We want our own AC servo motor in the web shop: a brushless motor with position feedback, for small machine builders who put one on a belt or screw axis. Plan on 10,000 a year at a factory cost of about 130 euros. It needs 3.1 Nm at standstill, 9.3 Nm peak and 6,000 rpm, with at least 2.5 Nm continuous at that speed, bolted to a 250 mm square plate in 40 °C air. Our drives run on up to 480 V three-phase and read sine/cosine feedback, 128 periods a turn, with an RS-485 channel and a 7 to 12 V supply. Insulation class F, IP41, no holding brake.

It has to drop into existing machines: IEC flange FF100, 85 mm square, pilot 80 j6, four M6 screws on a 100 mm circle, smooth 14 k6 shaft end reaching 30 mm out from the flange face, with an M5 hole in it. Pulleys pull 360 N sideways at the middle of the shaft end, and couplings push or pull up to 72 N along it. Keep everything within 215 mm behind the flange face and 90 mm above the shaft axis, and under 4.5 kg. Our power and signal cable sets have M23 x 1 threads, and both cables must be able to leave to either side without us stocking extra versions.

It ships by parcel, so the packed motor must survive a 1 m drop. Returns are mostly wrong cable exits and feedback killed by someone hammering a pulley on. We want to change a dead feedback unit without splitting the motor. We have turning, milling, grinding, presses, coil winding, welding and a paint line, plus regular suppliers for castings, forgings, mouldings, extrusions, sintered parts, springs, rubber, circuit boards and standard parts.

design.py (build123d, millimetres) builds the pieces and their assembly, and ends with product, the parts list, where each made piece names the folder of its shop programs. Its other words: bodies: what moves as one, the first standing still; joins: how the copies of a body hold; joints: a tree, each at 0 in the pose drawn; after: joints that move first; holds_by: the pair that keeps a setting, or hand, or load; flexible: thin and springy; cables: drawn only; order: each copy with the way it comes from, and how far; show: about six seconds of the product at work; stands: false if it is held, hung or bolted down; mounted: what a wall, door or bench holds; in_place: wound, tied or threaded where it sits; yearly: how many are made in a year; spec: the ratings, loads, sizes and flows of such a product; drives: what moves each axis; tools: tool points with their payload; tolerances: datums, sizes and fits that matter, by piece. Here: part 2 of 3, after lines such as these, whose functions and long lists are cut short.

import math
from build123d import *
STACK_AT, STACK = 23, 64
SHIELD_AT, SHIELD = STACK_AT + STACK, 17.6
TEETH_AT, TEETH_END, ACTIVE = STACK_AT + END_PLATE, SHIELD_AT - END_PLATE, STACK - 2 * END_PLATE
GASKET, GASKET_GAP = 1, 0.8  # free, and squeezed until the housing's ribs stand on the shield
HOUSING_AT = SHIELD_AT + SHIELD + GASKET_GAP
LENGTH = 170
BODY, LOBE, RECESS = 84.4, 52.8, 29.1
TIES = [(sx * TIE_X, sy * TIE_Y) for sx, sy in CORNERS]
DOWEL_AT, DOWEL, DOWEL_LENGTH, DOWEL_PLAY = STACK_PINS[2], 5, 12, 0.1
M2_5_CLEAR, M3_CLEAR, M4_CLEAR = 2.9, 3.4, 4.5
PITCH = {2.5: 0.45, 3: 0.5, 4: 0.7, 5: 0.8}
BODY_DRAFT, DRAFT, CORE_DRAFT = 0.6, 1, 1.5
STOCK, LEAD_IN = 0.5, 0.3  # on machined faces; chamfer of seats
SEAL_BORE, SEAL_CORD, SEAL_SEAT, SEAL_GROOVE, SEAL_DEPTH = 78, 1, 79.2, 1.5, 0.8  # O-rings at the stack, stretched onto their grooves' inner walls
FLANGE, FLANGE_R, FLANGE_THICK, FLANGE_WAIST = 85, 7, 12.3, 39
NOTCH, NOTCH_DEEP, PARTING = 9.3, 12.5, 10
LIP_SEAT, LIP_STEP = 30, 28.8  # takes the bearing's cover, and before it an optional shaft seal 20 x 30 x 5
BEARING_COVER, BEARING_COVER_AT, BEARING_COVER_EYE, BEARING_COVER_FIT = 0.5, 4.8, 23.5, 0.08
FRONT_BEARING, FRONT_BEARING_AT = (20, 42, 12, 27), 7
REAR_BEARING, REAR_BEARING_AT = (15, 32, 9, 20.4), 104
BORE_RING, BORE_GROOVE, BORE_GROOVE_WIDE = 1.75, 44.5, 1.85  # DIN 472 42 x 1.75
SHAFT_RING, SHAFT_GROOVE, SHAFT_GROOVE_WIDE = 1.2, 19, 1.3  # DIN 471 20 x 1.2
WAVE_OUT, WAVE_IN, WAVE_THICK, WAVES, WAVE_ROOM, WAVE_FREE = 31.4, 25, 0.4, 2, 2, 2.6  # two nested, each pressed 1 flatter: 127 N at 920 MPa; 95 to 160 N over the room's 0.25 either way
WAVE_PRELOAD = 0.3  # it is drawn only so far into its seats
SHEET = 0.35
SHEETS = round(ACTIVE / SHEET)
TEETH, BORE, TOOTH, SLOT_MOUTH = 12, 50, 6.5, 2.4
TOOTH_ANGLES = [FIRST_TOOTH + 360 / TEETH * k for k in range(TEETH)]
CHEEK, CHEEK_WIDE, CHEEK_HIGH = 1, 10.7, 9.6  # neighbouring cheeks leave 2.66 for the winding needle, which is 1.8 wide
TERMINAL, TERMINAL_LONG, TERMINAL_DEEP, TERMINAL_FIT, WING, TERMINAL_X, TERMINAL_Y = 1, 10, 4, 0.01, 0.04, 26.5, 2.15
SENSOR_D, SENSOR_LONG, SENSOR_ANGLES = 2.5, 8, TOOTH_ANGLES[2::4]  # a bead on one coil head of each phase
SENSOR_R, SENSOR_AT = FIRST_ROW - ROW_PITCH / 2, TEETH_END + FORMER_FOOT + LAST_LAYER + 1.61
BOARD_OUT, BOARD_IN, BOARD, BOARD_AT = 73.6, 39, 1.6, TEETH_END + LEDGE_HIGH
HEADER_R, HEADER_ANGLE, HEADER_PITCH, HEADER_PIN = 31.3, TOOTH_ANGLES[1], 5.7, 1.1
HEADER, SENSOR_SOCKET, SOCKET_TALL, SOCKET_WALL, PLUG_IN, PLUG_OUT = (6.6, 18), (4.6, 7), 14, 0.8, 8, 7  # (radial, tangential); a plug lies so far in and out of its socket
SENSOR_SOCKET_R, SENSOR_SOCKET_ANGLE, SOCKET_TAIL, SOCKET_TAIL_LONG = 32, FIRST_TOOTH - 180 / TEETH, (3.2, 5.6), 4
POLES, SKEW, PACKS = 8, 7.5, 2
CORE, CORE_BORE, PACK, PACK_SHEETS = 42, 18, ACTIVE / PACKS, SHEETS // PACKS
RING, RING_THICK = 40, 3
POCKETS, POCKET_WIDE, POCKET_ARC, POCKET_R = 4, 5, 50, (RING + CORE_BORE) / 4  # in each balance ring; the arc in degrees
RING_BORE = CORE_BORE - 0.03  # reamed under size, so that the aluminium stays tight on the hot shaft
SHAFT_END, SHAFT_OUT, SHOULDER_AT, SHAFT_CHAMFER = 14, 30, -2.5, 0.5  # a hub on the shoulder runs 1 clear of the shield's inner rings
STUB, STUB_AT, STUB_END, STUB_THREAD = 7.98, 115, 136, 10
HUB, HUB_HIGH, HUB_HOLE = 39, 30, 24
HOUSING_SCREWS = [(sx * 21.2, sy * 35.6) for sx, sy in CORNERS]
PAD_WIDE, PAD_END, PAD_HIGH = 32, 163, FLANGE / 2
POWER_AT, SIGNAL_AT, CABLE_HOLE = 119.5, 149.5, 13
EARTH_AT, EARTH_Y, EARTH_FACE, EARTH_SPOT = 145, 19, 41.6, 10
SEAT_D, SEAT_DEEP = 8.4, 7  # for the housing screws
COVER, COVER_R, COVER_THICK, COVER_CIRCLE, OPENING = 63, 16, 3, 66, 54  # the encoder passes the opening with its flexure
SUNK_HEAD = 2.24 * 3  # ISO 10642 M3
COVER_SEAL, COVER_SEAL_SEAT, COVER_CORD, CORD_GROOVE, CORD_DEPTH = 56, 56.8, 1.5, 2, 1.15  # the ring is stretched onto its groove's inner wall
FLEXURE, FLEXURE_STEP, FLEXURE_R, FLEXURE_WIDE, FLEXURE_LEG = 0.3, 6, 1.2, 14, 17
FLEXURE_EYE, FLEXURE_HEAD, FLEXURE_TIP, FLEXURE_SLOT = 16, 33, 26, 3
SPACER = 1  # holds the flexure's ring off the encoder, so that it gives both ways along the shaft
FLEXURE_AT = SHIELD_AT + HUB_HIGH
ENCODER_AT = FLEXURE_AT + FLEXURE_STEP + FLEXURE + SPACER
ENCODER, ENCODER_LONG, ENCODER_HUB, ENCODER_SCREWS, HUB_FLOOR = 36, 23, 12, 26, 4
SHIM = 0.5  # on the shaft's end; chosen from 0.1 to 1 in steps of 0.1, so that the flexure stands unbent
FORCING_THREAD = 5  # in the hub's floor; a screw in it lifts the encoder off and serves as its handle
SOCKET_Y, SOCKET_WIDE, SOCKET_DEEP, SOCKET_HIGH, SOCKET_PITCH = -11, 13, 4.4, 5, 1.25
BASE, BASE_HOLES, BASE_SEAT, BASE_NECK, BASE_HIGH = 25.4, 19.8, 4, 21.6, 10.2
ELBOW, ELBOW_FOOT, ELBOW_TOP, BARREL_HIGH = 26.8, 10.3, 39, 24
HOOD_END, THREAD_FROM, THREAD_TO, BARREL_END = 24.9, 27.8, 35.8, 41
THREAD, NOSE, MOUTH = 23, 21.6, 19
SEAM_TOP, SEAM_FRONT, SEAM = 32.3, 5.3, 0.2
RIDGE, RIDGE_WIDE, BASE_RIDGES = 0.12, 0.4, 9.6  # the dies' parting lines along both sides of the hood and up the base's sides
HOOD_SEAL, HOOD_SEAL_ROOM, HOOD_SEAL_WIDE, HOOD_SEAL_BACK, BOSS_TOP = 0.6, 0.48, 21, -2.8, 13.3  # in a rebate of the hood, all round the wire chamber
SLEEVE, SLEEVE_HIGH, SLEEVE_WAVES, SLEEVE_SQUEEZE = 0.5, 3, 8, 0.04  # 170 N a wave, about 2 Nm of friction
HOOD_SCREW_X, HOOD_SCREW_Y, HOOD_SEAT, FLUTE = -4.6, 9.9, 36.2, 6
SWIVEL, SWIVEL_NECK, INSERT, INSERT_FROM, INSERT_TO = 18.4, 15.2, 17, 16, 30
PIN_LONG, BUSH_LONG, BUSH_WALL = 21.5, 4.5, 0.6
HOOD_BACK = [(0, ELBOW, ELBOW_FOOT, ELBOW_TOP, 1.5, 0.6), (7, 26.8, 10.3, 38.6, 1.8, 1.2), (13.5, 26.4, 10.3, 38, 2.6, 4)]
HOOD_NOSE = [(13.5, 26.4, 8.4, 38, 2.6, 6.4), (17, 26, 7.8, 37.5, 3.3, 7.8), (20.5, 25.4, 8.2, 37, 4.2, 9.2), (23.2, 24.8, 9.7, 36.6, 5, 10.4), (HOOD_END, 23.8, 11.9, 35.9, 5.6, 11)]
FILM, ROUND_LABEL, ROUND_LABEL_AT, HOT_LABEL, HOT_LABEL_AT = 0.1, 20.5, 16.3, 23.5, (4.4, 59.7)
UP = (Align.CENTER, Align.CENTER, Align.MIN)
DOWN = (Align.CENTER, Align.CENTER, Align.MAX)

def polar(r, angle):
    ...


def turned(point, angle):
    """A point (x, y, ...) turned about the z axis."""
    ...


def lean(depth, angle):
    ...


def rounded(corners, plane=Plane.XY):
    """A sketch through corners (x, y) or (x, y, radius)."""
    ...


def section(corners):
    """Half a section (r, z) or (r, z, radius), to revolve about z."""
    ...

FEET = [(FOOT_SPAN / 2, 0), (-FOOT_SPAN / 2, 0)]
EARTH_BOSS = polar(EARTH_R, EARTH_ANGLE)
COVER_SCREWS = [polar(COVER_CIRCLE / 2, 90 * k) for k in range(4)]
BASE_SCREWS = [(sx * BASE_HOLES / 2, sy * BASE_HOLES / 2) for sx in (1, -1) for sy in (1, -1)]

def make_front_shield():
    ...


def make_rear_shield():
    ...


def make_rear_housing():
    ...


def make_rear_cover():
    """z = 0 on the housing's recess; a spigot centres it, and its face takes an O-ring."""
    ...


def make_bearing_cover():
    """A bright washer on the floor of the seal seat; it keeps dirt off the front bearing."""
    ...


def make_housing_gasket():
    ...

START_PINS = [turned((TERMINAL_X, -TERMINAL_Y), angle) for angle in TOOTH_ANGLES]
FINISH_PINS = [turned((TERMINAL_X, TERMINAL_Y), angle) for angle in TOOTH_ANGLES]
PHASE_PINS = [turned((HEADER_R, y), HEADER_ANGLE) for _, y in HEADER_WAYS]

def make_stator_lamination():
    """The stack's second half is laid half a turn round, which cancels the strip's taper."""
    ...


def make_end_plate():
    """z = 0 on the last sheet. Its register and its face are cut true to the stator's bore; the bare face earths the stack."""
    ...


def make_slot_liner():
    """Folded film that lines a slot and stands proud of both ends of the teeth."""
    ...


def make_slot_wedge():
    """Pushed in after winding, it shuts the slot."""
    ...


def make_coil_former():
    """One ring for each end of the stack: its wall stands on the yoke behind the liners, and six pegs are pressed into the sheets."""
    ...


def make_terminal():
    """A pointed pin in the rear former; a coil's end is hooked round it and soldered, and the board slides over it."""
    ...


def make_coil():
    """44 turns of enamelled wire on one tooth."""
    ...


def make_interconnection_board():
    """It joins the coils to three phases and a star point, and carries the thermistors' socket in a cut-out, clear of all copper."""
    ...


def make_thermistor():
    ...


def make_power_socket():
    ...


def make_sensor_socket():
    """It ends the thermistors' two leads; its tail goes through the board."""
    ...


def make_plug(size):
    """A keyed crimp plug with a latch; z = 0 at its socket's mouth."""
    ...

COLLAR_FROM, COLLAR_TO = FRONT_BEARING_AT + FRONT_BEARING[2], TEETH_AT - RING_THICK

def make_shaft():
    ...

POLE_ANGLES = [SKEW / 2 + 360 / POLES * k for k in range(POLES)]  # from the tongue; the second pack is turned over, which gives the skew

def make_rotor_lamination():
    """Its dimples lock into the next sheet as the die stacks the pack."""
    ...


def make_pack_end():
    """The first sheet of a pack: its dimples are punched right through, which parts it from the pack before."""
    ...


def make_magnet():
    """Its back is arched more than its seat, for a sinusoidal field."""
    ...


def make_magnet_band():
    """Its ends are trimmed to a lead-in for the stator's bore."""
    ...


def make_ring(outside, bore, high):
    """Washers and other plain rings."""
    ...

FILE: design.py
def make_balance_ring():
    """Its pockets take the balancing putty; however the ring is turned, each opens into the core's holes, which take the rest."""
    with BuildPart() as ring:
        Cylinder(RING / 2, RING_THICK, align=UP)
        Hole(RING_BORE / 2)
        with BuildSketch():
            with BuildLine(mode=Mode.PRIVATE) as arc:
                CenterArc((0, 0), POCKET_R, -POCKET_ARC / 2, POCKET_ARC)
            with PolarLocations(0, POCKETS):
                SlotArc(arc.edge(), POCKET_WIDE)
        extrude(amount=RING_THICK, dir=(0, 0, 1), mode=Mode.SUBTRACT)
    return ring.part


# Bearings and standard parts


def make_inner_ring(bearing):
    bore, _, width, outside = bearing
    with BuildPart() as ring:
        Cylinder(outside / 2, width, align=UP)
        Hole(bore / 2)
        chamfer(ring.edges().filter_by(GeomType.CIRCLE).group_by(SortBy.RADIUS)[0], 0.3)
        with Locations((0, 0, width / 2)):  # raceway
            Torus(outside / 2 + width / 5, 0.28 * width, mode=Mode.SUBTRACT)
    return ring.part


def make_outer_ring(bearing):
    """With the balls and both shields."""
    _, outside, width, inner = bearing
    r, race, gap = outside / 2, outside / 2 - (outside - inner) / 6, inner / 2 + 0.1
    with BuildPart() as ring:
        revolve(section([(gap, 0.3), (race, 0.3), (race, 0), (r - 0.3, 0), (r, 0.3), (r, width - 0.3), (r - 0.3, width), (race, width), (race, width - 0.3), (gap, width - 0.3)]), Axis.Z)
        with Locations((0, 0, width / 2)):  # the row of balls as one ring
            Torus(inner / 2 + width / 5, 0.28 * width - 0.02)
    return ring.part


def make_circlip(groove, wide, thick, lug, eye, inside):
    """A retaining ring as it sits in its groove: DIN 472 inside a bore, DIN 471 on a shaft."""
    way = -1 if inside else 1
    with BuildPart() as clip:
        with BuildSketch():
            with Locations((0, 0 if inside else -wide / 4)):
                Circle(groove / 2 + (0 if inside else 0.75 * wide))
            with Locations((0, wide / 4 if inside else 0)):
                Circle(groove / 2 - (0.75 * wide if inside else 0), mode=Mode.SUBTRACT)
            eyes = [polar(groove / 2 + way * lug / 2 * 1.05, 90 + side * math.degrees(1.7 * lug / groove)) for side in (1, -1)]
            with Locations(*eyes):
                Circle(lug / 2)
                Circle(eye / 2, mode=Mode.SUBTRACT)
            with Locations((0, groove / 2)):
                Rectangle(2 * abs(eyes[0][0]) - 0.8 * lug, 3 * lug, mode=Mode.SUBTRACT)
        extrude(amount=thick)
    return clip.part


def make_wave_washer():
    """Three waves; a nested pair bears on the rear bearing's outer ring."""
    swing = WAVE_ROOM + WAVE_PRELOAD - WAVES * WAVE_THICK
    with BuildPart() as washer:
        for start in (0, 180):
            with BuildLine(mode=Mode.PRIVATE) as rims:
                for d in (WAVE_IN, WAVE_OUT):
                    Spline([(*polar(d / 2, a), swing * (1 + math.cos(math.radians(3 * a))) / 2) for a in range(start, start + 181, 10)],
                           tangents=[(*polar(1, start + 90), 0), (*polar(1, start + 270), 0)])
            extrude(Face.make_surface_from_curves(*rims.edges()), WAVE_THICK, dir=(0, 0, 1))
    return washer.part


def make_o_ring(bore, cord):
    with BuildPart() as ring:
        Torus((bore + cord) / 2, cord / 2)
    return ring.part


def shank(d, length):
    tip = 0.12 * d
    return [(0, -length), (d / 2 - tip, -length), (d / 2, tip - length), (d / 2, 0)]


def make_pan_screw(d, length):
    """ISO 7045, with its cross recess."""
    head, high = {2.5: (5, 2.1), 3: (5.6, 2.4), 4: (8, 3.1)}[d]
    with BuildPart() as screw:
        revolve(section([*shank(d, length), (head / 2, 0), (head / 2, 0.7 * high, 0.4 * high), (0.25 * head, high), (0, high)]), Axis.Z)
        for plane in (Plane.XZ, Plane.YZ):
            extrude(rounded([(-0.28 * head, high + 0.01), (-0.08 * head, 0.35 * high), (0.08 * head, 0.35 * high), (0.28 * head, high + 0.01)], plane), 0.11 * d, both=True, mode=Mode.SUBTRACT)
    return screw.part


def make_cap_screw(length):
    """ISO 4762 M4."""
    with BuildPart() as screw:
        revolve(section([*shank(4, length), (3.5, 0), (3.5, 3.6), (3.1, 4), (0, 4)]), Axis.Z)
        with BuildSketch(Plane.XY.offset(4)):
            RegularPolygon(1.5, 6, major_radius=False)
        extrude(amount=-2.2, mode=Mode.SUBTRACT)
    return screw.part


def make_sunk_screw(length):
    """ISO 10642 M3; z = 0 on its head."""
    with BuildPart() as screw:
        revolve(section([*shank(3, length)[:-1], (1.5, 1.5 - SUNK_HEAD / 2), (SUNK_HEAD / 2, 0), (0, 0)]), Axis.Z)
        with BuildSketch():
            RegularPolygon(1, 6, major_radius=False)
        extrude(amount=-1.3, mode=Mode.SUBTRACT)
    return screw.part


def make_dowel():
    with BuildPart() as pin:
        Cylinder(DOWEL / 2, DOWEL_LENGTH, align=UP)
        chamfer(pin.edges().filter_by(GeomType.CIRCLE), DOWEL / 10)
    return pin.part


LUG_THICK, LUG_REACH = 0.8, 12


def make_earth_lug():
    """Crimp ring terminal DIN 46234 4-1."""
    with BuildPart() as lug:
        with BuildSketch():
            Circle(4)
            Rectangle(LUG_REACH - 4, 3.4, align=(Align.MIN, Align.CENTER))
            Circle(2.15, mode=Mode.SUBTRACT)
        extrude(amount=LUG_THICK)
        with BuildSketch(Plane.YZ.offset(LUG_REACH)):
            with Locations((0, 1.7)):
                Circle(1.6)
                Circle(0.8, mode=Mode.SUBTRACT)
        extrude(amount=-5)
    return lug.part


# Encoder

FLEXURE_SCREWS = [(0, ENCODER_SCREWS / 2), (0, -ENCODER_SCREWS / 2)]
HUB_FLOOR_AT = STUB_END + SHIM - ENCODER_AT


def make_encoder_flexure():
    """A ring under the encoder, stepped down to two slotted feet: stiff in turning, soft in every other way."""
    t, r, leg, top = FLEXURE, FLEXURE_R, FLEXURE_LEG, FLEXURE_STEP
    half = [(FLEXURE_TIP, 0), (FLEXURE_TIP, t), (leg + t, t, r), (leg + t, top + t, r + t)]
    under = [(leg, top, r), (leg, 0, r + t)]
    flip = lambda corners: [(-c[0], *c[1:]) for c in reversed(corners)]
    with BuildPart() as flexure:
        extrude(section([*half, *flip(half), *flip(under), *under]), FLEXURE_HEAD / 2, both=True)
        with BuildSketch():
            RectangleRounded(2 * FLEXURE_TIP, FLEXURE_WIDE, 2)
            Circle(FLEXURE_HEAD / 2)
            Circle(FLEXURE_EYE / 2, mode=Mode.SUBTRACT)
            with Locations(*FLEXURE_SCREWS):
                Circle(M2_5_CLEAR / 2, mode=Mode.SUBTRACT)
            with Locations(*FEET):
                SlotCenterToCenter(FLEXURE_SLOT, M3_CLEAR, rotation=90, mode=Mode.SUBTRACT)
        extrude(amount=top + t, mode=Mode.INTERSECT)
    return flexure.part


def make_encoder_body():
    """A can with the hub's bearing in its floor and a rebate for the board."""
    r, hub = ENCODER / 2, ENCODER_HUB / 2 + 0.05
    with BuildPart() as body:
        revolve(section([(hub, 0), (r - 0.5, 0), (r, 0.5), (r, ENCODER_LONG), (r - 1, ENCODER_LONG), (r - 1, ENCODER_LONG - BOARD), (r - 2, ENCODER_LONG - BOARD), (r - 2, 12), (hub, 12)]), Axis.Z)
        with Locations(*FLEXURE_SCREWS):
            Cylinder(1.25, 6.5, align=UP, mode=Mode.SUBTRACT)
    return body.part


def make_encoder_hub():
    """A blind hollow shaft with the code disc."""
    r, bore, floor = ENCODER_HUB / 2, 4, HUB_FLOOR_AT + HUB_FLOOR
    with BuildPart() as hub:
        revolve(section([(bore + LEAD_IN, -3), (r, -3), (r, floor), (ENCODER / 2 - 3.5, floor), (ENCODER / 2 - 3.5, floor + 0.6), (r - 0.5, floor + 0.6), (r - 0.5, ENCODER_LONG), (4, ENCODER_LONG),
                         (4, floor), (FORCING_THREAD / 2, floor), (FORCING_THREAD / 2, HUB_FLOOR_AT), (bore, HUB_FLOOR_AT), (bore, LEAD_IN - 3)]), Axis.Z)
    return hub.part


def make_encoder_board():
    """A ring board with the optical chip below, and the processor, line driver and a keyed 8-way socket above."""
    with BuildPart() as board:
        Cylinder(ENCODER / 2 - 1, BOARD, align=UP)
        Hole(ENCODER_HUB / 2 + 0.5)
        with Locations((0, 11.5, 0)):
            Box(5, 5, 1.5, align=DOWN)
        with Locations((0, 11.5, BOARD), (11.5, 1, BOARD), (-11.5, 1, BOARD)):
            Box(5, 5, 1, align=UP)
        with Locations((0, SOCKET_Y, BOARD)):
            Box(SOCKET_WIDE, SOCKET_DEEP, SOCKET_HIGH, align=UP)
        with BuildSketch(Plane.XY.offset(BOARD + 1)):
            with Locations((0, SOCKET_Y)):
                Rectangle(SOCKET_WIDE - 1.6, SOCKET_DEEP - 1.6)
            with Locations((3, SOCKET_Y - 2)):
                Rectangle(1.2, 2)
        extrude(amount=SOCKET_HIGH, mode=Mode.SUBTRACT)
    return board.part


PLUG_HIGH = 6


def make_encoder_plug():
    with BuildPart() as plug:
        with BuildSketch():
            Rectangle(SOCKET_WIDE - 1.6, SOCKET_DEEP - 1.6)
            with Locations((3, -1.6)):  # key
                Rectangle(1, 1)
        extrude(amount=PLUG_HIGH)
    return plug.part


# M23 elbow connectors

HOOD_SCREWS = [(HOOD_SCREW_X, HOOD_SCREW_Y), (HOOD_SCREW_X, -HOOD_SCREW_Y)]
POWER_PINS = [polar(4.8, angle) for angle in (180, 240, 300, 360)]  # across and up from the barrel's axis
SPARE_PINS = [polar(5.2, angle) for angle in (45, 75, 105, 135)]
SIGNAL_PINS = [*[polar(5.4, 90 + 40 * k) for k in range(9)], *[polar(2, 90 + 120 * k) for k in range(3)]]
FLARE_AT, SLEEVE_AT, SWIVEL_SEAL_AT, BASE_SEAL, BASE_SEAL_SEAT = 1.5, 3, 8, 19, 19.3
BARREL = Pos(0, 0, BARREL_HIGH) * Rot(0, 90, 0) * Rot(0, 0, 90)  # z along the barrel, y up


def make_swivel_base():
    bore, neck, seal = SWIVEL / 2 + 0.05, SWIVEL_NECK / 2 + 0.05, (BASE_SEAL_SEAT + CORD_GROOVE) / 2
    with BuildPart() as base:
        revolve(section([(neck + 0.8, 0), (seal - CORD_GROOVE / 2, 0), (seal - CORD_GROOVE / 2, CORD_DEPTH), (seal + CORD_GROOVE / 2, CORD_DEPTH), (seal + CORD_GROOVE / 2, 0), (BASE * 0.71, 0),
                         (BASE * 0.71, BASE_SEAT - 1), (BASE_NECK / 2, 7.2, 1), (BASE_NECK / 2, BASE_HIGH), (bore, BASE_HIGH), (bore, SLEEVE_AT), (neck, SLEEVE_AT), (neck, FLARE_AT), (neck + 0.8, FLARE_AT)]), Axis.Z)
        with BuildSketch():
            RectangleRounded(BASE, BASE, 3)
        extrude(amount=BASE_HIGH, mode=Mode.INTERSECT)
        with BuildSketch(Plane.XY.offset(BASE_SEAT)):  # seats of the screws
            with Locations(*[(x + math.copysign(2, x), y + math.copysign(2, y)) for x, y in BASE_SCREWS]):
                RectangleRounded(FLUTE + 4, FLUTE + 4, FLUTE / 2)
        extrude(amount=BASE_HIGH, mode=Mode.SUBTRACT)
        with Locations(*BASE_SCREWS):
            Hole(1.6)
        with GridLocations(BASE_RIDGES, BASE, 2, 2):
            Box(RIDGE_WIDE, 2 * RIDGE, BASE_SEAT, align=UP)
    return base.part


def hood_section(x, wide, low, high, upper, lower):
    return rounded([(wide / 2, low, lower), (wide / 2, high, upper), (-wide / 2, high, upper), (-wide / 2, low, lower)], Plane.YZ.offset(x))


def elbow_skin():
    """Socket and hood as one hollow body, with the flutes that let a driver reach the base's screws."""
    _, wide, low, high, upper, lower = HOOD_BACK[0]
    with BuildPart() as skin:
        revolve(rounded([(0, low), (wide / 2, low, lower), (wide / 2, high, upper), (0, high)], Plane.YZ), Axis.Z, 180)
        loft([hood_section(*row) for row in HOOD_BACK])
        loft([hood_section(*row) for row in HOOD_NOSE])
        with Locations(*[(x, y, SEAM_TOP - 0.5) for x, y in BASE_SCREWS if x < 0]):
            Cylinder(FLUTE / 2, SEAM_TOP, align=DOWN, mode=Mode.SUBTRACT)
            Cone(FLUTE / 2, 0.2, 5.5, align=UP, mode=Mode.SUBTRACT)
        Cylinder(CABLE_HOLE / 2, BARREL_HIGH, align=UP, mode=Mode.SUBTRACT)
        with Locations(BARREL * Pos(0, 0, -CABLE_HOLE / 2 - 0.3)):
            Cylinder(INSERT / 2 - 0.6, BARREL_END, align=UP, mode=Mode.SUBTRACT)
    return skin.part


def socket_side(gap):
    """What lies behind and under the curved seam, with `gap` more toward the front."""
    back = -ELBOW / 2 - 1
    seam = [(back, 0), (SEAM_FRONT + gap, 0), (SEAM_FRONT + gap, 26, 11), (-1.4 + gap, SEAM_TOP, 4), (-7.6, SEAM_TOP), (-11, HOOD_SEAT + 0.2), (back, HOOD_SEAT + 0.2)]
    with BuildPart() as side:
        extrude(section(seam), ELBOW, both=True)
        Cylinder(SWIVEL / 2 + 1 + gap, BOSS_TOP, align=UP)
    return side.part


def seam_band(thick):
    """A layer on the socket's face of the seam, from its roof down and over its boss."""
    front, top, back = SEAM_FRONT + thick, SEAM_TOP + thick, -ELBOW / 2
    with BuildPart() as band:
        extrude(section([(back, BOSS_TOP), (front, BOSS_TOP), (front, 26 + 0.4 * thick, 11 + thick), (-1.4 + 0.4 * thick, top, 4 + thick), (back, top)]), HOOD_SEAL_WIDE / 2, both=True)
        split(bisect_by=Plane.YZ.offset(HOOD_SEAL_BACK))
        with Locations((0, 0, BOSS_TOP)):
            Cylinder(SWIVEL / 2 + 1, thick, align=UP)
    return band.part


def make_hood_seal(skin):
    """A moulded loop between socket and hood, as it is before the hood squeezes it."""
    band, side = seam_band(HOOD_SEAL), socket_side(0)
    with BuildPart() as seal:
        add(band)
        add(side, mode=Mode.SUBTRACT)
        add(skin, mode=Mode.INTERSECT)
    return seal.part


def make_elbow_socket(skin):
    """Its neck turns in the base and is flared under it."""
    r, neck, groove, side = SWIVEL / 2, SWIVEL_NECK / 2, SWIVEL / 2 + 0.05 - CORD_DEPTH - 0.05, socket_side(0)
    with BuildPart() as socket:
        add(skin)
        add(side, mode=Mode.INTERSECT)
        low, high = SWIVEL_SEAL_AT - CORD_GROOVE / 2, SWIVEL_SEAL_AT + CORD_GROOVE / 2
        revolve(section([(CABLE_HOLE / 2, 0.9), (CABLE_HOLE / 2 + 0.6, 0.3), (neck + 0.7, 0.3), (neck + 0.7, FLARE_AT - 0.05), (neck, FLARE_AT - 0.05), (neck, low - 0.8), (r, low - 0.8), (r, low), (groove, low),
                         (groove, high), (r, high), (r, ELBOW_FOOT), (CABLE_HOLE / 2, ELBOW_FOOT)]), Axis.Z)
        with Locations(*[(*screw, SEAM_TOP) for screw in HOOD_SCREWS]):
            Cylinder(1.25, 6, align=DOWN, mode=Mode.SUBTRACT)
        with Locations(*[(x, y, SEAM_TOP - 0.5) for x, y in BASE_SCREWS if x < 0]):  # the flutes run right through
            Cylinder(FLUTE / 2, ELBOW_TOP, align=UP, mode=Mode.SUBTRACT)
    return socket.part


def make_elbow_hood(skin):
    side, rebate, root = socket_side(SEAM), seam_band(HOOD_SEAL_ROOM), THREAD / 2 - 0.55
    # The thread's helix is drawn as rings
    crests = [corner for k in range(round(THREAD_TO - THREAD_FROM)) for corner in ((root, THREAD_FROM + k), (THREAD / 2, THREAD_FROM + k + 0.4), (THREAD / 2, THREAD_FROM + k + 0.6))]
    with BuildPart() as barrel:
        revolve(section([(INSERT / 2, HOOD_END), (THREAD / 2, HOOD_END), (THREAD / 2, HOOD_END + 0.3), (10.5, HOOD_END + 0.3), (10.5, THREAD_FROM - 0.8), (THREAD / 2, THREAD_FROM - 0.8), (THREAD / 2, THREAD_FROM - 0.3),
                         *crests, (NOSE / 2, THREAD_TO), (NOSE / 2, BARREL_END, 0.7), (MOUTH / 2 + LEAD_IN, BARREL_END), (MOUTH / 2, BARREL_END - LEAD_IN), (MOUTH / 2, INSERT_TO), (INSERT / 2, INSERT_TO)]), Axis.Z)
        with Locations((0, MOUTH / 2, INSERT_TO)):  # coding key
            Box(1.6, 1.6, BARREL_END - INSERT_TO - 2, align=UP)
    with BuildPart() as hood:
        add(skin)
        for way in (1, -1):
            line = [(x, way * (wide / 2 + RIDGE)) for x, wide, *_ in (*HOOD_BACK[1:], *HOOD_NOSE[1:-1])]
            extrude(rounded([*line, (line[-1][0], way * THREAD / 2), (line[0][0], way * THREAD / 2)], Plane.XY.offset(BARREL_HIGH)), RIDGE_WIDE / 2, both=True)
        add(side, mode=Mode.SUBTRACT)
        add(rebate, mode=Mode.SUBTRACT)
        with Locations(BARREL):
            add(barrel.part)
        with Locations(BARREL * Pos(0, 0, INSERT_FROM)):
            Cylinder(INSERT / 2, INSERT_TO - INSERT_FROM, align=UP, mode=Mode.SUBTRACT)
        with BuildSketch(Plane.XY.offset(HOOD_SEAT)):  # pockets of the two screws
            with Locations(*[(x, y + math.copysign(3, y)) for x, y in HOOD_SCREWS]):
                RectangleRounded(6.2, 12, 2.4)
        extrude(amount=5, mode=Mode.SUBTRACT)
        with Locations(*HOOD_SCREWS):
            Cylinder(M2_5_CLEAR / 2, ELBOW_TOP, align=UP, mode=Mode.SUBTRACT)
        with BuildSketch(Plane.XY.offset(ELBOW_TOP)):  # two curved dents at the back
            for start in (149, 190):
                with BuildLine(mode=Mode.PRIVATE) as arc:
                    CenterArc((0, 0), 9.9, start, 21)
                SlotArc(arc.edge(), 2.2)
        extrude(amount=-0.7, mode=Mode.SUBTRACT)
    return hood.part


def make_friction_sleeve():
    """A corrugated spring ring, squeezed between the base's bore and the socket's neck."""
    inner, outer = (SWIVEL_NECK - SLEEVE_SQUEEZE) / 2, SWIVEL / 2 + 0.05 + SLEEVE_SQUEEZE / 2
    swing, steps = (outer - inner - SLEEVE) / 2, 8 * SLEEVE_WAVES
    with BuildPart() as sleeve:
        for r, mode in ((outer - swing, Mode.ADD), (inner + swing, Mode.SUBTRACT)):
            with BuildSketch():
                with BuildLine():
                    Spline([polar(r + swing * math.cos(2 * math.pi * SLEEVE_WAVES * k / steps), 360 * k / steps) for k in range(steps)], periodic=True)
                make_face()
            extrude(amount=SLEEVE_HIGH, dir=(0, 0, 1), mode=mode)
    return sleeve.part


def make_lead_bush():
    """It lines the housing's hole under a swivel; its head lies in the hole's chamfer."""
    r = CABLE_HOLE / 2
    with BuildPart() as bush:
        revolve(section([(r - BUSH_WALL, 0, 0.5), (r + STOCK, 0), (r, -STOCK), (r, -BUSH_LONG), (r - BUSH_WALL, -BUSH_LONG, 0.5)]), Axis.Z)
    return bush.part


def make_insert(large, small):
    """The contact carrier, z along the barrel."""
    with BuildPart() as insert:
        Cylinder(INSERT / 2, INSERT_TO - INSERT_FROM, align=UP)
        for places, d in ((large, 2), (small, 1)):
            if places:
                with Locations(*places):
                    Hole(d / 2)
    return insert.part


def make_pin(d):
    with BuildPart() as pin:
        Cylinder(d / 2, PIN_LONG, align=UP)
        chamfer(pin.edges().group_by(Axis.Z)[-1], d / 4)
    return pin.part


# Labels


def make_round_label():
    """It lies over the step behind the flange and over the seam to the stack; drawn in the motor's coordinates."""
    flange, body, r = FLANGE / 2, BODY / 2, ROUND_LABEL / 2
    under = [(flange - lean(PARTING, DRAFT), 0), (flange, PARTING), (body + 0.1, PARTING + 0.8), (body + 0.11 - lean(STACK_AT - 1 - PARTING, DRAFT), STACK_AT - 1), (body, STACK_AT), (body, ROUND_LABEL_AT + r + 1)]
    with BuildPart() as label:
        extrude(rounded([*under, *[(y + FILM, z) for y, z in reversed(under)]], Plane.YZ), r + 1, both=True)
        with Locations(Pos(0, flange, ROUND_LABEL_AT) * Rot(90, 0, 0)):
            Cylinder(r, 4, mode=Mode.INTERSECT)
    return label.part


def make_hot_label():
    """A warning triangle to ISO 7010."""
    with BuildPart() as label:
        extrude(rounded([(*polar(HOT_LABEL / math.sqrt(3), 120 * k), 1.6) for k in range(3)]), FILM)
    return label.part


def make_rating_plate():
    with BuildPart() as plate:
        with BuildSketch():
            RectangleRounded(50, 32, 2)
        extrude(amount=FILM)
    return plate.part


# Places

MOTOR = Plane(origin=(0, 0, FLANGE / 2), x_dir=(-1, 0, 0), z_dir=(0, 1, 0)).location
POWER = Pos(0, POWER_AT, FLANGE / 2 + PAD_HIGH)
SIGNAL = Pos(0, SIGNAL_AT, FLANGE / 2 + PAD_HIGH) * Rot(0, 0, 90)
ELBOWS = (POWER, SIGNAL)
OVER = Rot(180, 0, 0)
EARTH = MOTOR * Pos(EARTH_FACE, EARTH_Y, EARTH_AT) * Rot(0, 90, 0)
LUG_ANGLE = 42
LUG = MOTOR * Pos(*EARTH_BOSS, SHIELD_AT + HUB_HIGH) * Rot(0, 0, LUG_ANGLE)
ENCODER_BOARD_AT = ENCODER_AT + ENCODER_LONG - BOARD
PLUG_AT = ENCODER_BOARD_AT + BOARD + 1
COVER_AT = LENGTH - COVER_THICK
WASHER, FOOT_WASHER, HUB_WASHER, SEALING_WASHER = 1, 0.6, 0.5, 1  # the first three are conical, and pressed flat by their screws
TIE_SCREW, HOUSING_SCREW = 85, 65  # lengths


def at(station, spot=(0, 0), angle=0):
    return MOTOR * Pos(*spot, station) * Rot(0, 0, angle)


BOARD_TOP = BOARD_AT + BOARD
POWER_SOCKET = at(BOARD_TOP, polar(HEADER_R, HEADER_ANGLE), HEADER_ANGLE)
THERMISTOR_SOCKET = at(BOARD_TOP, polar(SENSOR_SOCKET_R, SENSOR_SOCKET_ANGLE), SENSOR_SOCKET_ANGLE)
PACK_PLACES = (at(TEETH_AT), at(TEETH_END) * OVER)
MAGNET_PLACES = [(TEETH_AT + row * PACK, angle - row * SKEW) for row in range(PACKS) for angle in POLE_ANGLES]


def point(place, x=0, y=0, z=0):
    return [round(v, 3) + 0.0 for v in (place * Pos(x, y, z)).position]


def way(place, x, y, z):
    return [round(b - a, 3) for a, b in zip(point(place), point(place, x, y, z))]


if __name__ == "__main__":
    stator_lamination, end_plate, rotor_lamination, pack_end = make_stator_lamination(), make_end_plate(), make_rotor_lamination(), make_pack_end()

    slot_liner, slot_wedge, coil_former, terminal, coil = make_slot_liner(), make_slot_wedge(), make_coil_former(), make_terminal(), make_coil()
    magnet, balance_ring, thermistor, wave_washer = make_magnet(), make_balance_ring(), make_thermistor(), make_wave_washer()
    skin = elbow_skin()
    swivel_base, socket, hood, hood_seal, sleeve = make_swivel_base(), make_elbow_socket(skin), make_elbow_hood(skin), make_hood_seal(skin), make_friction_sleeve()
    large_pin, small_pin, dowel, lead_bush = make_pin(2), make_pin(1), make_dowel(), make_lead_bush()
    stack_seal, base_seal = make_o_ring(SEAL_SEAT, SEAL_CORD), make_o_ring(BASE_SEAL_SEAT, COVER_CORD)
    swivel_seal, barrel_seal = make_o_ring(16, COVER_CORD), make_o_ring(21, COVER_CORD)
    tie_screw, housing_screw, sealing_washer = make_pan_screw(4, TIE_SCREW), make_cap_screw(HOUSING_SCREW), make_ring(8, 4.2, SEALING_WASHER)
    base_screw, hood_screw, cover_screw = make_pan_screw(3, 10), make_pan_screw(2.5, 8), make_sunk_screw(8)
    foot_screw, encoder_screw, earth_washer = make_pan_screw(3, 6), make_pan_screw(2.5, 6), make_ring(9, 4.3, WASHER)
    foot_washer, spacer = make_ring(7, 3.2, FOOT_WASHER), make_ring(6, 3, SPACER)
    contacts = BARREL * Pos(0, 0, INSERT_FROM)
    assembly = Compound(children=[
        at(0) * make_front_shield(),  # Front shield-1
        at(BEARING_COVER_AT) * make_bearing_cover(),  # Bearing cover-1
        *[at(TEETH_AT + k * SHEET, angle=180 * (2 * k // SHEETS)) * stator_lamination for k in range(SHEETS)],  # Stator lamination
        *[place * end_plate for place in (at(TEETH_AT) * OVER, at(TEETH_END))],  # End plate
        *[at(TEETH_AT, angle=a + 180 / TEETH) * slot_liner for a in TOOTH_ANGLES],  # Slot liner
        *[place * coil_former for place in (at(TEETH_AT) * OVER, at(TEETH_END))],  # Coil former
        *[at(TEETH_END + CHEEK_HIGH - TERMINAL_DEEP, spot) * terminal for spot in (*START_PINS, *FINISH_PINS)],  # Terminal pin
        *[at(TEETH_AT, angle=a) * coil for a in TOOTH_ANGLES],  # Coil
        *[at(TEETH_AT, angle=a + 180 / TEETH) * slot_wedge for a in TOOTH_ANGLES],  # Slot wedge
        *[at(SENSOR_AT, polar(SENSOR_R, a), a) * thermistor for a in SENSOR_ANGLES],  # Thermistor
        at(BOARD_AT) * make_interconnection_board(),  # Interconnection board-1
        POWER_SOCKET * make_power_socket(),  # Power socket-1
        POWER_SOCKET * Pos(0, 0, SOCKET_TALL) * make_plug(HEADER),  # Power plug-1
        THERMISTOR_SOCKET * make_sensor_socket(),  # Thermistor socket-1
        THERMISTOR_SOCKET * Pos(0, 0, SOCKET_TALL) * make_plug(SENSOR_SOCKET),  # Thermistor plug-1
        at(SHIELD_AT) * make_rear_shield(),  # Rear shield-1
        *[at(station - DOWEL_LENGTH / 2, DOWEL_AT) * dowel for station in (STACK_AT, SHIELD_AT)],  # Dowel
        *[at(station) * stack_seal for station in (STACK_AT - SEAL_DEPTH / 2, SHIELD_AT + SEAL_DEPTH / 2)],  # Stack seal
        *[at(NOTCH_DEEP, tie) * OVER * tie_screw for tie in TIES],  # Tie screw
        at(0) * make_shaft(),  # Shaft-1
        *[place * Pos(0, 0, k * SHEET) * rotor_lamination for place in PACK_PLACES for k in range(PACK_SHEETS - 1)],  # Rotor lamination
        *[place * Pos(0, 0, PACK - SHEET) * pack_end for place in PACK_PLACES],  # Pack end
        *[at(station, angle=angle) * magnet for station, angle in MAGNET_PLACES],  # Magnet
        at(TEETH_AT) * make_magnet_band(),  # Magnet band-1
        *[at(station) * balance_ring for station in (COLLAR_TO, TEETH_END)],  # Balance ring
        at(FRONT_BEARING_AT) * make_inner_ring(FRONT_BEARING),  # Front bearing inner ring-1
        at(FRONT_BEARING_AT) * make_outer_ring(FRONT_BEARING),  # Front bearing outer ring-1
        at(COLLAR_FROM) * make_circlip(BORE_GROOVE, 4.1, BORE_RING, 5.9, 2.5, inside=True),  # Bore circlip-1
        at(FRONT_BEARING_AT - SHAFT_RING) * make_circlip(SHAFT_GROOVE, 2.6, SHAFT_RING, 4, 2, inside=False),  # Shaft circlip-1
        at(REAR_BEARING_AT) * make_inner_ring(REAR_BEARING),  # Rear bearing inner ring-1
        at(REAR_BEARING_AT) * make_outer_ring(REAR_BEARING),  # Rear bearing outer ring-1
        *[at(REAR_BEARING_AT + REAR_BEARING[2] - WAVE_PRELOAD / 2 + k * WAVE_THICK) * wave_washer for k in range(WAVES)],  # Wave washer
        at(FLEXURE_AT) * make_encoder_flexure(),  # Encoder flexure-1
        *[at(FLEXURE_AT + FLEXURE, foot) * foot_washer for foot in FEET],  # Flexure washer
        *[at(FLEXURE_AT + FLEXURE + FOOT_WASHER, foot) * foot_screw for foot in FEET],  # Flexure screw
        *[at(ENCODER_AT - SPACER, spot) * spacer for spot in FLEXURE_SCREWS],  # Encoder spacer
        *[at(ENCODER_AT - SPACER - FLEXURE, spot) * OVER * encoder_screw for spot in FLEXURE_SCREWS],  # Encoder screw
        at(ENCODER_AT) * make_encoder_body(),  # Encoder body-1
        at(ENCODER_AT) * make_encoder_hub(),  # Encoder hub-1
        at(ENCODER_BOARD_AT) * make_encoder_board(),  # Encoder board-1
        at(STUB_END) * make_ring(STUB, 4.05, SHIM),  # Encoder shim-1
        at(STUB_END + SHIM + HUB_FLOOR) * make_ring(7, 4.3, HUB_WASHER),  # Hub washer-1
        at(STUB_END + SHIM + HUB_FLOOR + HUB_WASHER) * make_cap_screw(12),  # Hub screw-1
        at(PLUG_AT, (0, SOCKET_Y)) * make_encoder_plug(),  # Encoder plug-1
        LUG * make_earth_lug(),  # Earth lug-1
        *[place * earth_washer for place in (EARTH, LUG * Pos(0, 0, LUG_THICK))],  # Earth washer
        EARTH * Pos(0, 0, WASHER) * make_pan_screw(4, 6),  # Earth screw-1
        LUG * Pos(0, 0, LUG_THICK + WASHER) * make_pan_screw(4, 8),  # Lug screw-1
        at(HOUSING_AT - (GASKET + GASKET_GAP) / 2) * make_housing_gasket(),  # Housing gasket-1
        at(HOUSING_AT) * make_rear_housing(),  # Rear housing-1
        *[at(LENGTH - SEAT_DEEP, spot) * sealing_washer for spot in HOUSING_SCREWS],  # Sealing washer
        *[at(LENGTH - SEAT_DEEP + SEALING_WASHER, spot) * housing_screw for spot in HOUSING_SCREWS],  # Housing screw
        at(COVER_AT + CORD_DEPTH / 2) * make_o_ring(COVER_SEAL_SEAT, COVER_CORD),  # Cover seal-1
        at(COVER_AT) * make_rear_cover(),  # Rear cover-1
        *[at(LENGTH, spot) * cover_screw for spot in COVER_SCREWS],  # Cover screw
        *[elbow * lead_bush for elbow in ELBOWS],  # Lead bush
        *[elbow * Pos(0, 0, CORD_DEPTH / 2) * base_seal for elbow in ELBOWS],  # Base seal
        *[elbow * swivel_base for elbow in ELBOWS],  # Swivel base
        *[elbow * Pos(0, 0, SLEEVE_AT) * sleeve for elbow in ELBOWS],  # Friction sleeve
        *[elbow * Pos(0, 0, SWIVEL_SEAL_AT) * swivel_seal for elbow in ELBOWS],  # Swivel seal
        *[elbow * socket for elbow in ELBOWS],  # Elbow socket
        *[elbow * Pos(*spot, BASE_SEAT) * base_screw for elbow in ELBOWS for spot in BASE_SCREWS],  # Base screw
        *[elbow * hood_seal for elbow in ELBOWS],  # Hood seal
        *[elbow * hood for elbow in ELBOWS],  # Elbow hood
        *[elbow * Pos(*spot, HOOD_SEAT) * hood_screw for elbow in ELBOWS for spot in HOOD_SCREWS],  # Hood screw
        *[elbow * BARREL * Pos(0, 0, HOOD_END + 1.2) * barrel_seal for elbow in ELBOWS],  # Barrel seal
        POWER * contacts * make_insert(POWER_PINS, SPARE_PINS),  # Power insert-1
        SIGNAL * contacts * make_insert([], SIGNAL_PINS),  # Signal insert-1
        *[POWER * contacts * Pos(*spot) * large_pin for spot in POWER_PINS],  # Power pin
        *[POWER * contacts * Pos(*spot) * small_pin for spot in SPARE_PINS],  # Signal pin
        *[SIGNAL * contacts * Pos(*spot) * small_pin for spot in SIGNAL_PINS],  # Signal pin
        at(0) * make_round_label(),  # No-hammering label-1
        Pos(*HOT_LABEL_AT, (FLANGE + BODY) / 2) * Rot(0, 0, 180) * make_hot_label(),  # Hot-surface label-1
        at(STACK_AT + STACK / 2, (-BODY / 2, 0)) * Rot(0, -90, 0) * make_rating_plate(),  # Rating plate-1
    ])


def copies(name, last, first=1):
    return [f"{name}-{k}" for k in range(first, last + 1)]


def thread(d, start, end, male=False):
    return {"male": male, "d": d, "pitch": PITCH.get(d, 1), "from": list(start), "to": list(end)}


def put(names, source, travel):
    return {"put": [names] if isinstance(names, str) else names, "from": source, "travel": travel}


FRONT, REAR, ABOVE, LEFT, RIGHT = [0, -1, 0], [0, 1, 0], [0, 0, 1], [-1, 0, 0], [1, 0, 0]
STATOR_SHEETS = copies("Stator lamination", SHEETS)
STATOR_STACK = ["End plate-1", *STATOR_SHEETS, "End plate-2"]
ROTOR_PACKS = [[f"Pack end-{n + 1}", *reversed(copies("Rotor lamination", (n + 1) * (PACK_SHEETS - 1), n * (PACK_SHEETS - 1) + 1))] for n in range(PACKS)]
ROTOR_STACK = [sheet for pack in ROTOR_PACKS for sheet in pack]
MAGNETS, TERMINALS = copies("Magnet", POLES * PACKS), copies("Terminal pin", 2 * TEETH)
SHEET_STEEL = "electrical steel M270-35A"
TRIPLE_PTC = "triple PTC thermistor DIN 44082, 140 C, beads in double sleeves, double-insulated leads, reinforced insulation to IEC 61800-5-1, 4 kV"
CASTING = {"material": "aluminium A380", "finish": "#2e2e30 paint"}  # the flange face, the pad, seats and joint faces stay bare
ENCODER_UNIT = "single-turn optical sine/cosine encoder, 36 mm, 128 periods, RS-485, 7 to 12 V 60 mA"
SWIVEL_UNIT = "M23 right-angle receptacle, swivel flange 25 x 25, turns at 2 Nm"
HEAD_UNIT = "M23 right-angle receptacle, hood with barrel M23 x 1"
PLATED = {"material": "zinc", "finish": "nickel"}
NBR = {"material": "rubber NBR", "finish": "black rubber"}
FKM = {"material": "rubber FKM", "finish": "black rubber"}  # next to the stack, which passes 100 C
SPRING = {"material": "spring steel", "finish": "blackened steel"}
SHELL = {"material": "PPS-GF40", "finish": "#e0d8c0 plastic"}
GOLD = {"material": "brass C360", "finish": "gold"}


def turning_with(n):
    """What turns with elbow n."""
    pins = [*copies("Power pin", 4), *copies("Signal pin", 4)] if n == 1 else copies("Signal pin", 16, 5)
    return [f"Elbow socket-{n}", f"Swivel seal-{n}", f"Elbow hood-{n}", f"Barrel seal-{n}", *copies("Hood screw", 2 * n, 2 * n - 1), f"Hood seal-{n}", ("Power", "Signal")[n - 1] + " insert-1", *pins]


def elbow_steps(n):
    insert, pins, out = turning_with(n)[7], turning_with(n)[8:], way(ELBOWS[n - 1], 1, 0, 0)
    return [put(f"Lead bush-{n}", ABOVE, 10), put(f"Base seal-{n}", ABOVE, 10),
            put([f"Swivel base-{n}", f"Friction sleeve-{n}", f"Swivel seal-{n}", f"Elbow socket-{n}"], ABOVE, 45),
            put(copies("Base screw", 4 * n, 4 * n - 3), ABOVE, 45), put(f"Hood seal-{n}", ABOVE, 30),
            {"group": f"head {n}", "steps": [{"put": [insert]}, put(pins, [-v for v in out], 25), put(f"Elbow hood-{n}", [-v for v in out], 30), put(f"Barrel seal-{n}", out, 20)]},
            put(f"@head {n}", ABOVE, 35),
            put(copies("Hood screw", 2 * n, 2 * n - 1), ABOVE, 15)]


def lead(d, colour, corners, elbow):
    """A wire through corners in the motor's coordinates, bent round each; what lies above the swivel turns with the elbow."""
    spots, radius = [Vector(point(MOTOR, *corner)) for corner in corners], 3.5 * d
    ways = [(b - a).normalized() for a, b in zip(spots, spots[1:])]
    marks = [(spots[0], ways[0])]
    for spot, before, after in zip(spots[1:], ways, ways[1:]):
        reach = max(lean(radius, before.get_angle(after) / 2), 1)
        marks += [(spot - before * reach, before), (spot + after * reach, after)]
    marks.append((spots[-1], ways[-1]))
    swivel = FLANGE / 2 + PAD_HIGH + BASE_HIGH
    return {"d": d, "finish": f"{colour} plastic", "through": [[elbow if p.Z > swivel else "frame", [round(v, 2) for v in p], [round(v, 3) for v in w]] for p, w in marks]}


def power_lead(colour, start, pin, x, along):
    """From `start` to the power swivel's bore, up through it at (x, along), and on to a contact."""
    y, station = PAD_HIGH + BARREL_HIGH + pin[1], POWER_AT + along
    return lead(1.8, colour, [*start, (x, start[-1][1], station), (x, y, station), (3 - INSERT_FROM, y, POWER_AT + pin[0]), (-INSERT_FROM, y, POWER_AT + pin[0])], "power elbow")


def signal_lead(d, colour, start, pin):
    """From `start` up through the signal swivel to a contact."""
    x, y, station = 0.7 * pin[0], PAD_HIGH + BARREL_HIGH + pin[1], SIGNAL_AT - 0.7 * pin[1]
    return lead(d, colour, [*start, (x, LOOM + 2, station), (x, y, station), (pin[0], y, SIGNAL_AT + INSERT_FROM - 3), (pin[0], y, SIGNAL_AT + INSERT_FROM)], "signal elbow")


def service_loop(start, top, back, along):
    """From `start` toward the cover, over, and back to the power swivel's station: the housing comes 70 off before it is taut."""
    return [start, (*start[:2], top), (*back, top), (*back, POWER_AT + along)]


def sensor_link(start, end):
    """A lead of the thermistors under the board, anticlockwise from one (r, angle, offset) to the next, inside the former's wall."""
    (r0, a0, y0), (r1, a1, y1) = start, end
    sweep = (a1 - a0) % 360
    steps = [a0 + 15 + k * 15 for k in range(round(sweep / 15) - 1)]
    marks = [(turned((r0, y0), a0), a0), *[(polar(SENSOR_R, angle), angle) for angle in steps], (turned((r1, y1), a1), a1)]
    return {"d": SENSOR_LEAD, "finish": "yellow plastic", "through": [["frame", point(MOTOR, *spot, SENSOR_AT), way(MOTOR, *polar(1, angle + 90), 0)] for spot, angle in marks]}


LOOM, PLUG_TOP, SENSOR_LEAD = 26, PLUG_AT + PLUG_HIGH, 1.2  # the leads cross above the encoder at LOOM
BOARD_PLUG_TOP = BOARD_TOP + SOCKET_TALL + PLUG_OUT
BY_SIDE = sorted(SIGNAL_PINS)
SENSOR_WAYS = [turned((SENSOR_SOCKET_R, y), SENSOR_SOCKET_ANGLE) for y in (-1.25, 1.25)]
SENSOR_CHAIN = [(SENSOR_SOCKET_R, SENSOR_SOCKET_ANGLE, SOCKET_TAIL[1] / 2), *[(SENSOR_R, angle, SENSOR_LONG / 2) for angle in SENSOR_ANGLES]]
LUG_END, LUG_OUT = ([EARTH_BOSS[k] + polar(LUG_REACH + more, LUG_ANGLE)[k] for k in (0, 1)] for more in (0, 7))
LUG_AT = SHIELD_AT + HUB_HIGH + 1.7
WIRES = [
    power_lead("black", service_loop((*PHASE_PINS[0], BOARD_PLUG_TOP), 152, (24, 24.5), -3.8), POWER_PINS[0], 2.2, -3.8),
    power_lead("brown", service_loop((*PHASE_PINS[1], BOARD_PLUG_TOP), 149.5, (24.5, 22), -1.6), POWER_PINS[1], -2.6, -1.6),
    power_lead("grey", service_loop((*PHASE_PINS[2], BOARD_PLUG_TOP), 147, (25, 19.5), 1.6), POWER_PINS[2], -2.6, 1.6),
    power_lead("green", [(*LUG_END, LUG_AT), *service_loop((*LUG_OUT, LUG_AT), 142, (-24.5, 22), 3.8)], POWER_PINS[3], 2.2, 3.8),
    *[signal_lead(0.8, colour, [((k - 3.5) * SOCKET_PITCH, SOCKET_Y, z) for z in (PLUG_TOP, PLUG_TOP + 7)] + [((k - 3.5) * SOCKET_PITCH, LOOM - 8, PLUG_TOP + 7)], pin)
      for k, (colour, pin) in enumerate(zip(("red", "blue", "white", "brown", "pink", "black", "grey", "green"), BY_SIDE[4:]))],
    *[signal_lead(SENSOR_LEAD, "yellow", [(x, y, BOARD_PLUG_TOP), (x, y, 130), (y, y, 140), (y, LOOM - 4, SIGNAL_AT - 0.7 * pin[1]), (0.7 * pin[0], LOOM - 4, SIGNAL_AT - 0.7 * pin[1])], pin)
      for (x, y), pin in zip(SENSOR_WAYS, BY_SIDE)],
    *[sensor_link(start, (r, angle, -y)) for start, (r, angle, y) in zip(SENSOR_CHAIN, [*SENSOR_CHAIN[1:], SENSOR_CHAIN[0]])],
]

product = {
    "name": "AC servo motor, 85 mm frame, 3.1 Nm at stall, 6000 rpm",
    "yearly": 10000,
    "pieces": {
        "Front shield": {"folder": "front_shield", **CASTING},
        "Rear shield": {"folder": "rear_shield", **CASTING},
        "Rear housing": {"folder": "rear_housing", **CASTING},
        "Rear cover": {"folder": "rear_cover", **CASTING},
        "Bearing cover": {"folder": "bearing_cover", "material": "stainless steel 430", "finish": "stainless steel"},
        "Housing gasket": {"folder": "housing_gasket", **NBR},
        "Stator lamination": {"folder": "stator_lamination", "material": SHEET_STEEL, "finish": "#3a3a3a paint"},
        "End plate": {"folder": "end_plate", "material": "steel DC01", "finish": "#3a3a3a paint"},
        "Slot liner": {"folder": "slot_liner", "material": "PPSU", "finish": "#ece4cc plastic"},
        "Slot wedge": {"folder": "slot_wedge", "material": "PPS-GF40", "finish": "#b08850 plastic"},
        "Coil former": {"folder": "coil_former", "material": "PPS-GF40", "finish": "black plastic"},
        "Coil": {"folder": "coil", "material": "copper", "finish": "copper"},
        "Interconnection board": {"folder": "interconnection_board", "material": "FR4", "finish": "green plastic"},
        "Shaft": {"folder": "shaft", "material": "steel C45", "finish": "steel"},
        "Rotor lamination": {"folder": "rotor_lamination", "material": SHEET_STEEL, "finish": "steel"},
        "Pack end": {"folder": "pack_end", "material": SHEET_STEEL, "finish": "steel"},
        "Balance ring": {"folder": "balance_ring", "material": "aluminium 5052-H32", "finish": "aluminium"},
        "Encoder flexure": {"folder": "encoder_flexure", "material": "stainless spring steel 301", "finish": "stainless steel"},
        "Magnet": {"bought": "arc magnet NdFeB N38UH, nickel-plated, 16 x 3.2 x 29.4", "material": "neodymium", "finish": "nickel", "grams": 8.9},
        "Magnet band": {"bought": "glass-fibre banding tape with resin, 0.3 thick", "material": "glass fibre", "finish": "#d9d2a8 plastic", "grams": 5},
        "Thermistor": {"bought": TRIPLE_PTC, "material": "ceramic", "finish": "#3060b0 plastic", "grams": 0.1},
        "Terminal pin": {"bought": f"star-knurled terminal pin {TERMINAL} x {TERMINAL_LONG}, tinned", "material": "phosphor bronze", "finish": "tin"},
        "Power socket": {"bought": f"keyed upright board header, 3 ways, pitch {HEADER_PITCH}, 600 V AC 23 A, 150 C", **SHELL, "grams": 2.5},
        "Power plug": {"bought": f"keyed crimp plug with latch, 3 ways, pitch {HEADER_PITCH}, 600 V AC 23 A, 150 C", **SHELL, "grams": 3},
        "Thermistor socket": {"bought": "keyed panel socket, 2 ways, pitch 2.5, closed shroud, 150 C", **SHELL, "grams": 0.7},
        "Thermistor plug": {"bought": "keyed crimp plug with latch, 2 ways, pitch 2.5, 150 C", **SHELL, "grams": 0.6},
        "Front bearing inner ring": {"bought": "BEARING 6004", "grams": 22},  # both bearings shielded (2Z), with clearance C3, and greased for life with polyurea grease for 150 C
        "Front bearing outer ring": {"bought": "BEARING 6004", "grams": 47},
        "Rear bearing inner ring": {"bought": "BEARING 6002", "grams": 9},
        "Rear bearing outer ring": {"bought": "BEARING 6002", "grams": 21},
        "Bore circlip": {"bought": "circlip DIN 472 42 x 1.75", **SPRING, "flexible": True},
        "Shaft circlip": {"bought": "circlip DIN 471 20 x 1.2", **SPRING, "flexible": True},
        "Wave washer": {"bought": f"wave spring washer for a 32 mm bearing, {WAVE_OUT} x {WAVE_IN} x {WAVE_THICK}, {WAVE_FREE} high when free", **SPRING, "flexible": True},
        "Dowel": {"bought": f"ISO2338 {DOWEL}x{DOWEL_LENGTH}"},
        "Stack seal": {"bought": f"ORING {SEAL_BORE}x{SEAL_CORD}", **FKM},
        "Cover seal": {"bought": f"ORING {COVER_SEAL}x{COVER_CORD}", **NBR},
        "Base seal": {"bought": f"ORING {BASE_SEAL}x{COVER_CORD}", **NBR},
        "Barrel seal": {"bought": "ORING 21x1.5", **NBR},
        # Screws that have no conical washer come with a locking patch, DIN 267-28
        "Tie screw": {"bought": f"motor through-bolt M4 x {TIE_SCREW}, class 8.8, pan head with cross recess", "material": "steel", "finish": "zinc steel",
                      "threads": [thread(4, (0, 0, 20 - TIE_SCREW), (0, 0, -TIE_SCREW), male=True)]},
        "Housing screw": {"bought": f"ISO4762 M4x{HOUSING_SCREW}"},
        "Sealing washer": {"bought": "sealing ring DIN 7603 A 4 x 8 x 1", "material": "copper", "finish": "copper"},
        "Cover screw": {"bought": "ISO10642 M3x8", "finish": "zinc steel"},
        "Base screw": {"bought": "ISO7045 M3x10", "finish": "zinc steel"},
        "Hood screw": {"bought": "ISO7045 M2.5x8", "finish": "zinc steel"},
        "Flexure screw": {"bought": "ISO7045 M3x6", "finish": "zinc steel"},
        "Flexure washer": {"bought": "conical lock washer DIN 6796 3", **SPRING},
        "Encoder spacer": {"bought": "shim ring DIN 988 3 x 6 x 1", "material": "steel", "finish": "steel"},
        "Encoder shim": {"bought": f"shim ring DIN 988 4 x 8 x {SHIM}", "material": "steel", "finish": "steel"},
        "Encoder screw": {"bought": "ISO7045 M2.5x6", "finish": "zinc steel"},
        "Hub screw": {"bought": "ISO4762 M4x12"},
        "Hub washer": {"bought": "serrated conical lock washer 4.3 x 7 x 0.5", **SPRING},
        "Earth screw": {"bought": "ISO7045 M4x6", "finish": "zinc steel"},
        "Lug screw": {"bought": "ISO7045 M4x8", "finish": "zinc steel"},
        "Earth washer": {"bought": "conical lock washer DIN 6796 4", "material": "spring steel", "finish": "zinc steel"},
        "Earth lug": {"bought": "crimp ring terminal DIN 46234 4-1", "material": "copper", "finish": "tin"},
        "Encoder body": {"bought": ENCODER_UNIT, "material": "aluminium", "finish": "aluminium", "grams": 42, "threads": [thread(2.5, (*spot, 0), (*spot, 6.5)) for spot in FLEXURE_SCREWS]},
        "Encoder hub": {"bought": ENCODER_UNIT, "material": "stainless steel 303", "finish": "stainless steel", "grams": 14,
                        "threads": [thread(FORCING_THREAD, (0, 0, HUB_FLOOR_AT + HUB_FLOOR), (0, 0, HUB_FLOOR_AT))]},
        "Encoder board": {"bought": ENCODER_UNIT, "material": "FR4", "finish": "green plastic", "grams": 4},
        "Encoder plug": {"bought": "keyed crimp plug, 8 ways, pitch 1.25", "material": "PA6", "finish": "white plastic", "grams": 0.4},
        "Lead bush": {"bought": f"insulating cable bush for a {CABLE_HOLE} mm hole", "material": "PA6", "finish": "white plastic"},
        "Swivel base": {"bought": SWIVEL_UNIT, **PLATED, "grams": 14},
        "Friction sleeve": {"bought": SWIVEL_UNIT, **SPRING, "flexible": True, "grams": 0.7},
        "Swivel seal": {"bought": SWIVEL_UNIT, **NBR, "grams": 0.1},
        "Elbow socket": {"bought": SWIVEL_UNIT, **PLATED, "grams": 24, "threads": [thread(2.5, (*spot, SEAM_TOP), (*spot, SEAM_TOP - 6)) for spot in HOOD_SCREWS]},
        "Elbow hood": {"bought": HEAD_UNIT, **PLATED, "grams": 46},
        "Hood seal": {"bought": HEAD_UNIT, **NBR, "grams": 0.2},
        "Power insert": {"bought": "M23 power insert, 3 + PE + 4 ways, 630 V 30 A", "material": "PA6-GF30 V0", "finish": "#8a2a1c plastic", "grams": 4},
        "Signal insert": {"bought": "M23 signal insert, 12 ways, 160 V 7 A", "material": "PA6-GF30 V0", "finish": "black plastic", "grams": 4},
        "Power pin": {"bought": "crimp contact pin 2 mm, 630 V 30 A", **GOLD},
        "Signal pin": {"bought": "crimp contact pin 1 mm, 7 A", **GOLD},
        "No-hammering label": {"bought": "self-adhesive safety label, round, 20 mm", "material": "PET", "finish": "#e8402c plastic"},
        "Hot-surface label": {"bought": "self-adhesive safety label ISO 7010 W017", "material": "PET", "finish": "#ecdc3c plastic"},
        "Rating plate": {"bought": "self-adhesive polyester label 50 x 32", "material": "PET", "finish": "#d8d8d8 plastic"},
    },
    # The two stamped press fits: their dies are held closer than the general tolerance of stampings
    "tolerances": {
        **{sheet: {"features": [{"at": [-CORE_BORE / 2, 0, SHEET / 2], "size": [-0.035, 0.02]}]} for sheet in ("Rotor lamination", "Pack end")},
        "Bearing cover": {"features": [{"at": [(LIP_SEAT + BEARING_COVER_FIT) / 2, 0, BEARING_COVER / 2], "size": [-0.025, 0.04]}]},
    },
    "bodies": {
        "frame": ["Front shield-1"],
        "rotor": ["Shaft-1", *ROTOR_STACK, *MAGNETS, "Magnet band-1", *copies("Balance ring", 2), "Front bearing inner ring-1", "Rear bearing inner ring-1", "Shaft circlip-1", "Encoder shim-1", "Encoder hub-1", "Hub washer-1", "Hub screw-1"],
        "power elbow": turning_with(1),
        "signal elbow": turning_with(2),
    },
    "joins": [
        *[[a, b, "weld"] for a, b in zip(STATOR_STACK, STATOR_STACK[1:])],  # laser seams along the four recesses, whose beads aren't drawn
        ["Coil former-1", STATOR_SHEETS[0], "press"], ["Coil former-2", STATOR_SHEETS[-1], "press"],
        *[[pin, "Coil former-2", "press"] for pin in TERMINALS],
        *[[f"Slot liner-{k}", STATOR_SHEETS[0], "glue"] for k in range(1, TEETH + 1)],  # impregnating resin binds wedges, liners, formers and coils to all the sheets
        *[[f"Slot wedge-{k}", f"Slot liner-{k}", "glue"] for k in range(1, TEETH + 1)],
        *[[coil, former, "linked"] for coil in copies("Coil", TEETH) for former in copies("Coil former", 2)],
        *[[f"Coil-{k % TEETH + 1}", pin, "solder"] for k, pin in enumerate(TERMINALS)],
        *[[piece, "Interconnection board-1", "solder"] for piece in (*TERMINALS, "Power socket-1")],
        *[[f"Thermistor-{k}", f"Coil-{TOOTH_ANGLES.index(angle) + 1}", "glue"] for k, angle in enumerate(SENSOR_ANGLES, 1)],  # the same resin
        ["Dowel-1", "Front shield-1", "press"], ["Dowel-2", "Rear shield-1", "press"], ["Bearing cover-1", "Front shield-1", "press"],
        *[[a, b, "press"] for pack in ROTOR_PACKS for a, b in zip(pack, pack[1:])],  # the dimples
        *[[piece, "Shaft-1", "press"] for piece in (*ROTOR_STACK, *copies("Balance ring", 2), "Front bearing inner ring-1", "Rear bearing inner ring-1")],
        *[[name, ROTOR_PACKS[k // POLES][PACK_SHEETS // 2], "glue"] for k, name in enumerate(MAGNETS)],  # to every sheet under them
        *[["Magnet band-1", name, "glue"] for name in MAGNETS],
        ["Power plug-1", "Power socket-1", "snap"], ["Thermistor plug-1", "Thermistor socket-1", "snap"],
        # Encoder plug, panel socket, inserts and contacts latch by small clips of their own
        ["Encoder plug-1", "Encoder board-1", "press"], ["Thermistor socket-1", "Interconnection board-1", "press"],
        ["Power insert-1", "Elbow hood-1", "press"], ["Signal insert-1", "Elbow hood-2", "press"],
        *[[pin, turning_with(n)[7], "press"] for n in (1, 2) for pin in turning_with(n)[8:]],
        ["No-hammering label-1", "Front shield-1", "glue"], ["Hot-surface label-1", STATOR_SHEETS[round((HOT_LABEL_AT[1] - TEETH_AT) / SHEET)], "glue"], ["Rating plate-1", STATOR_SHEETS[SHEETS // 2], "glue"],
    ],
    "joints": [
        {"name": "shaft", "type": "hinge", "on": "frame", "moves": "rotor", "at": point(at(FRONT_BEARING_AT)), "axis": REAR},
        # Each elbow turns until its hood meets the other elbow
        {"name": "power swivel", "type": "hinge", "on": "frame", "moves": "power elbow", "at": point(POWER), "axis": ABOVE, "range": [-206, 26], "holds_by": ["Friction sleeve-1", "Elbow socket-1"]},
        {"name": "signal swivel", "type": "hinge", "on": "frame", "moves": "signal elbow", "at": point(SIGNAL), "axis": ABOVE, "range": [-116, 116], "after": {"power swivel": -90},
         "holds_by": ["Friction sleeve-2", "Elbow socket-2"]},
    ],
    # Continuous torque in 40 C air on a 250 mm plate: 3.1 Nm from stall to 4500 rpm, falling to 2.8 Nm at 6000 rpm (63 W in the copper, 38 W in the iron); the thermistors trip at 140 C.
    "drives": [{"joint": "shaft", "by": [STATOR_SHEETS[SHEETS // 2], "Magnet-1"], "rated": 3.1, "peak": 9.3, "speed": 36000, "brake": False}],
    "tools": [{"on": "Shaft-1", "at": point(at(-SHAFT_OUT / 2)), "payload_kg": 36.7}],
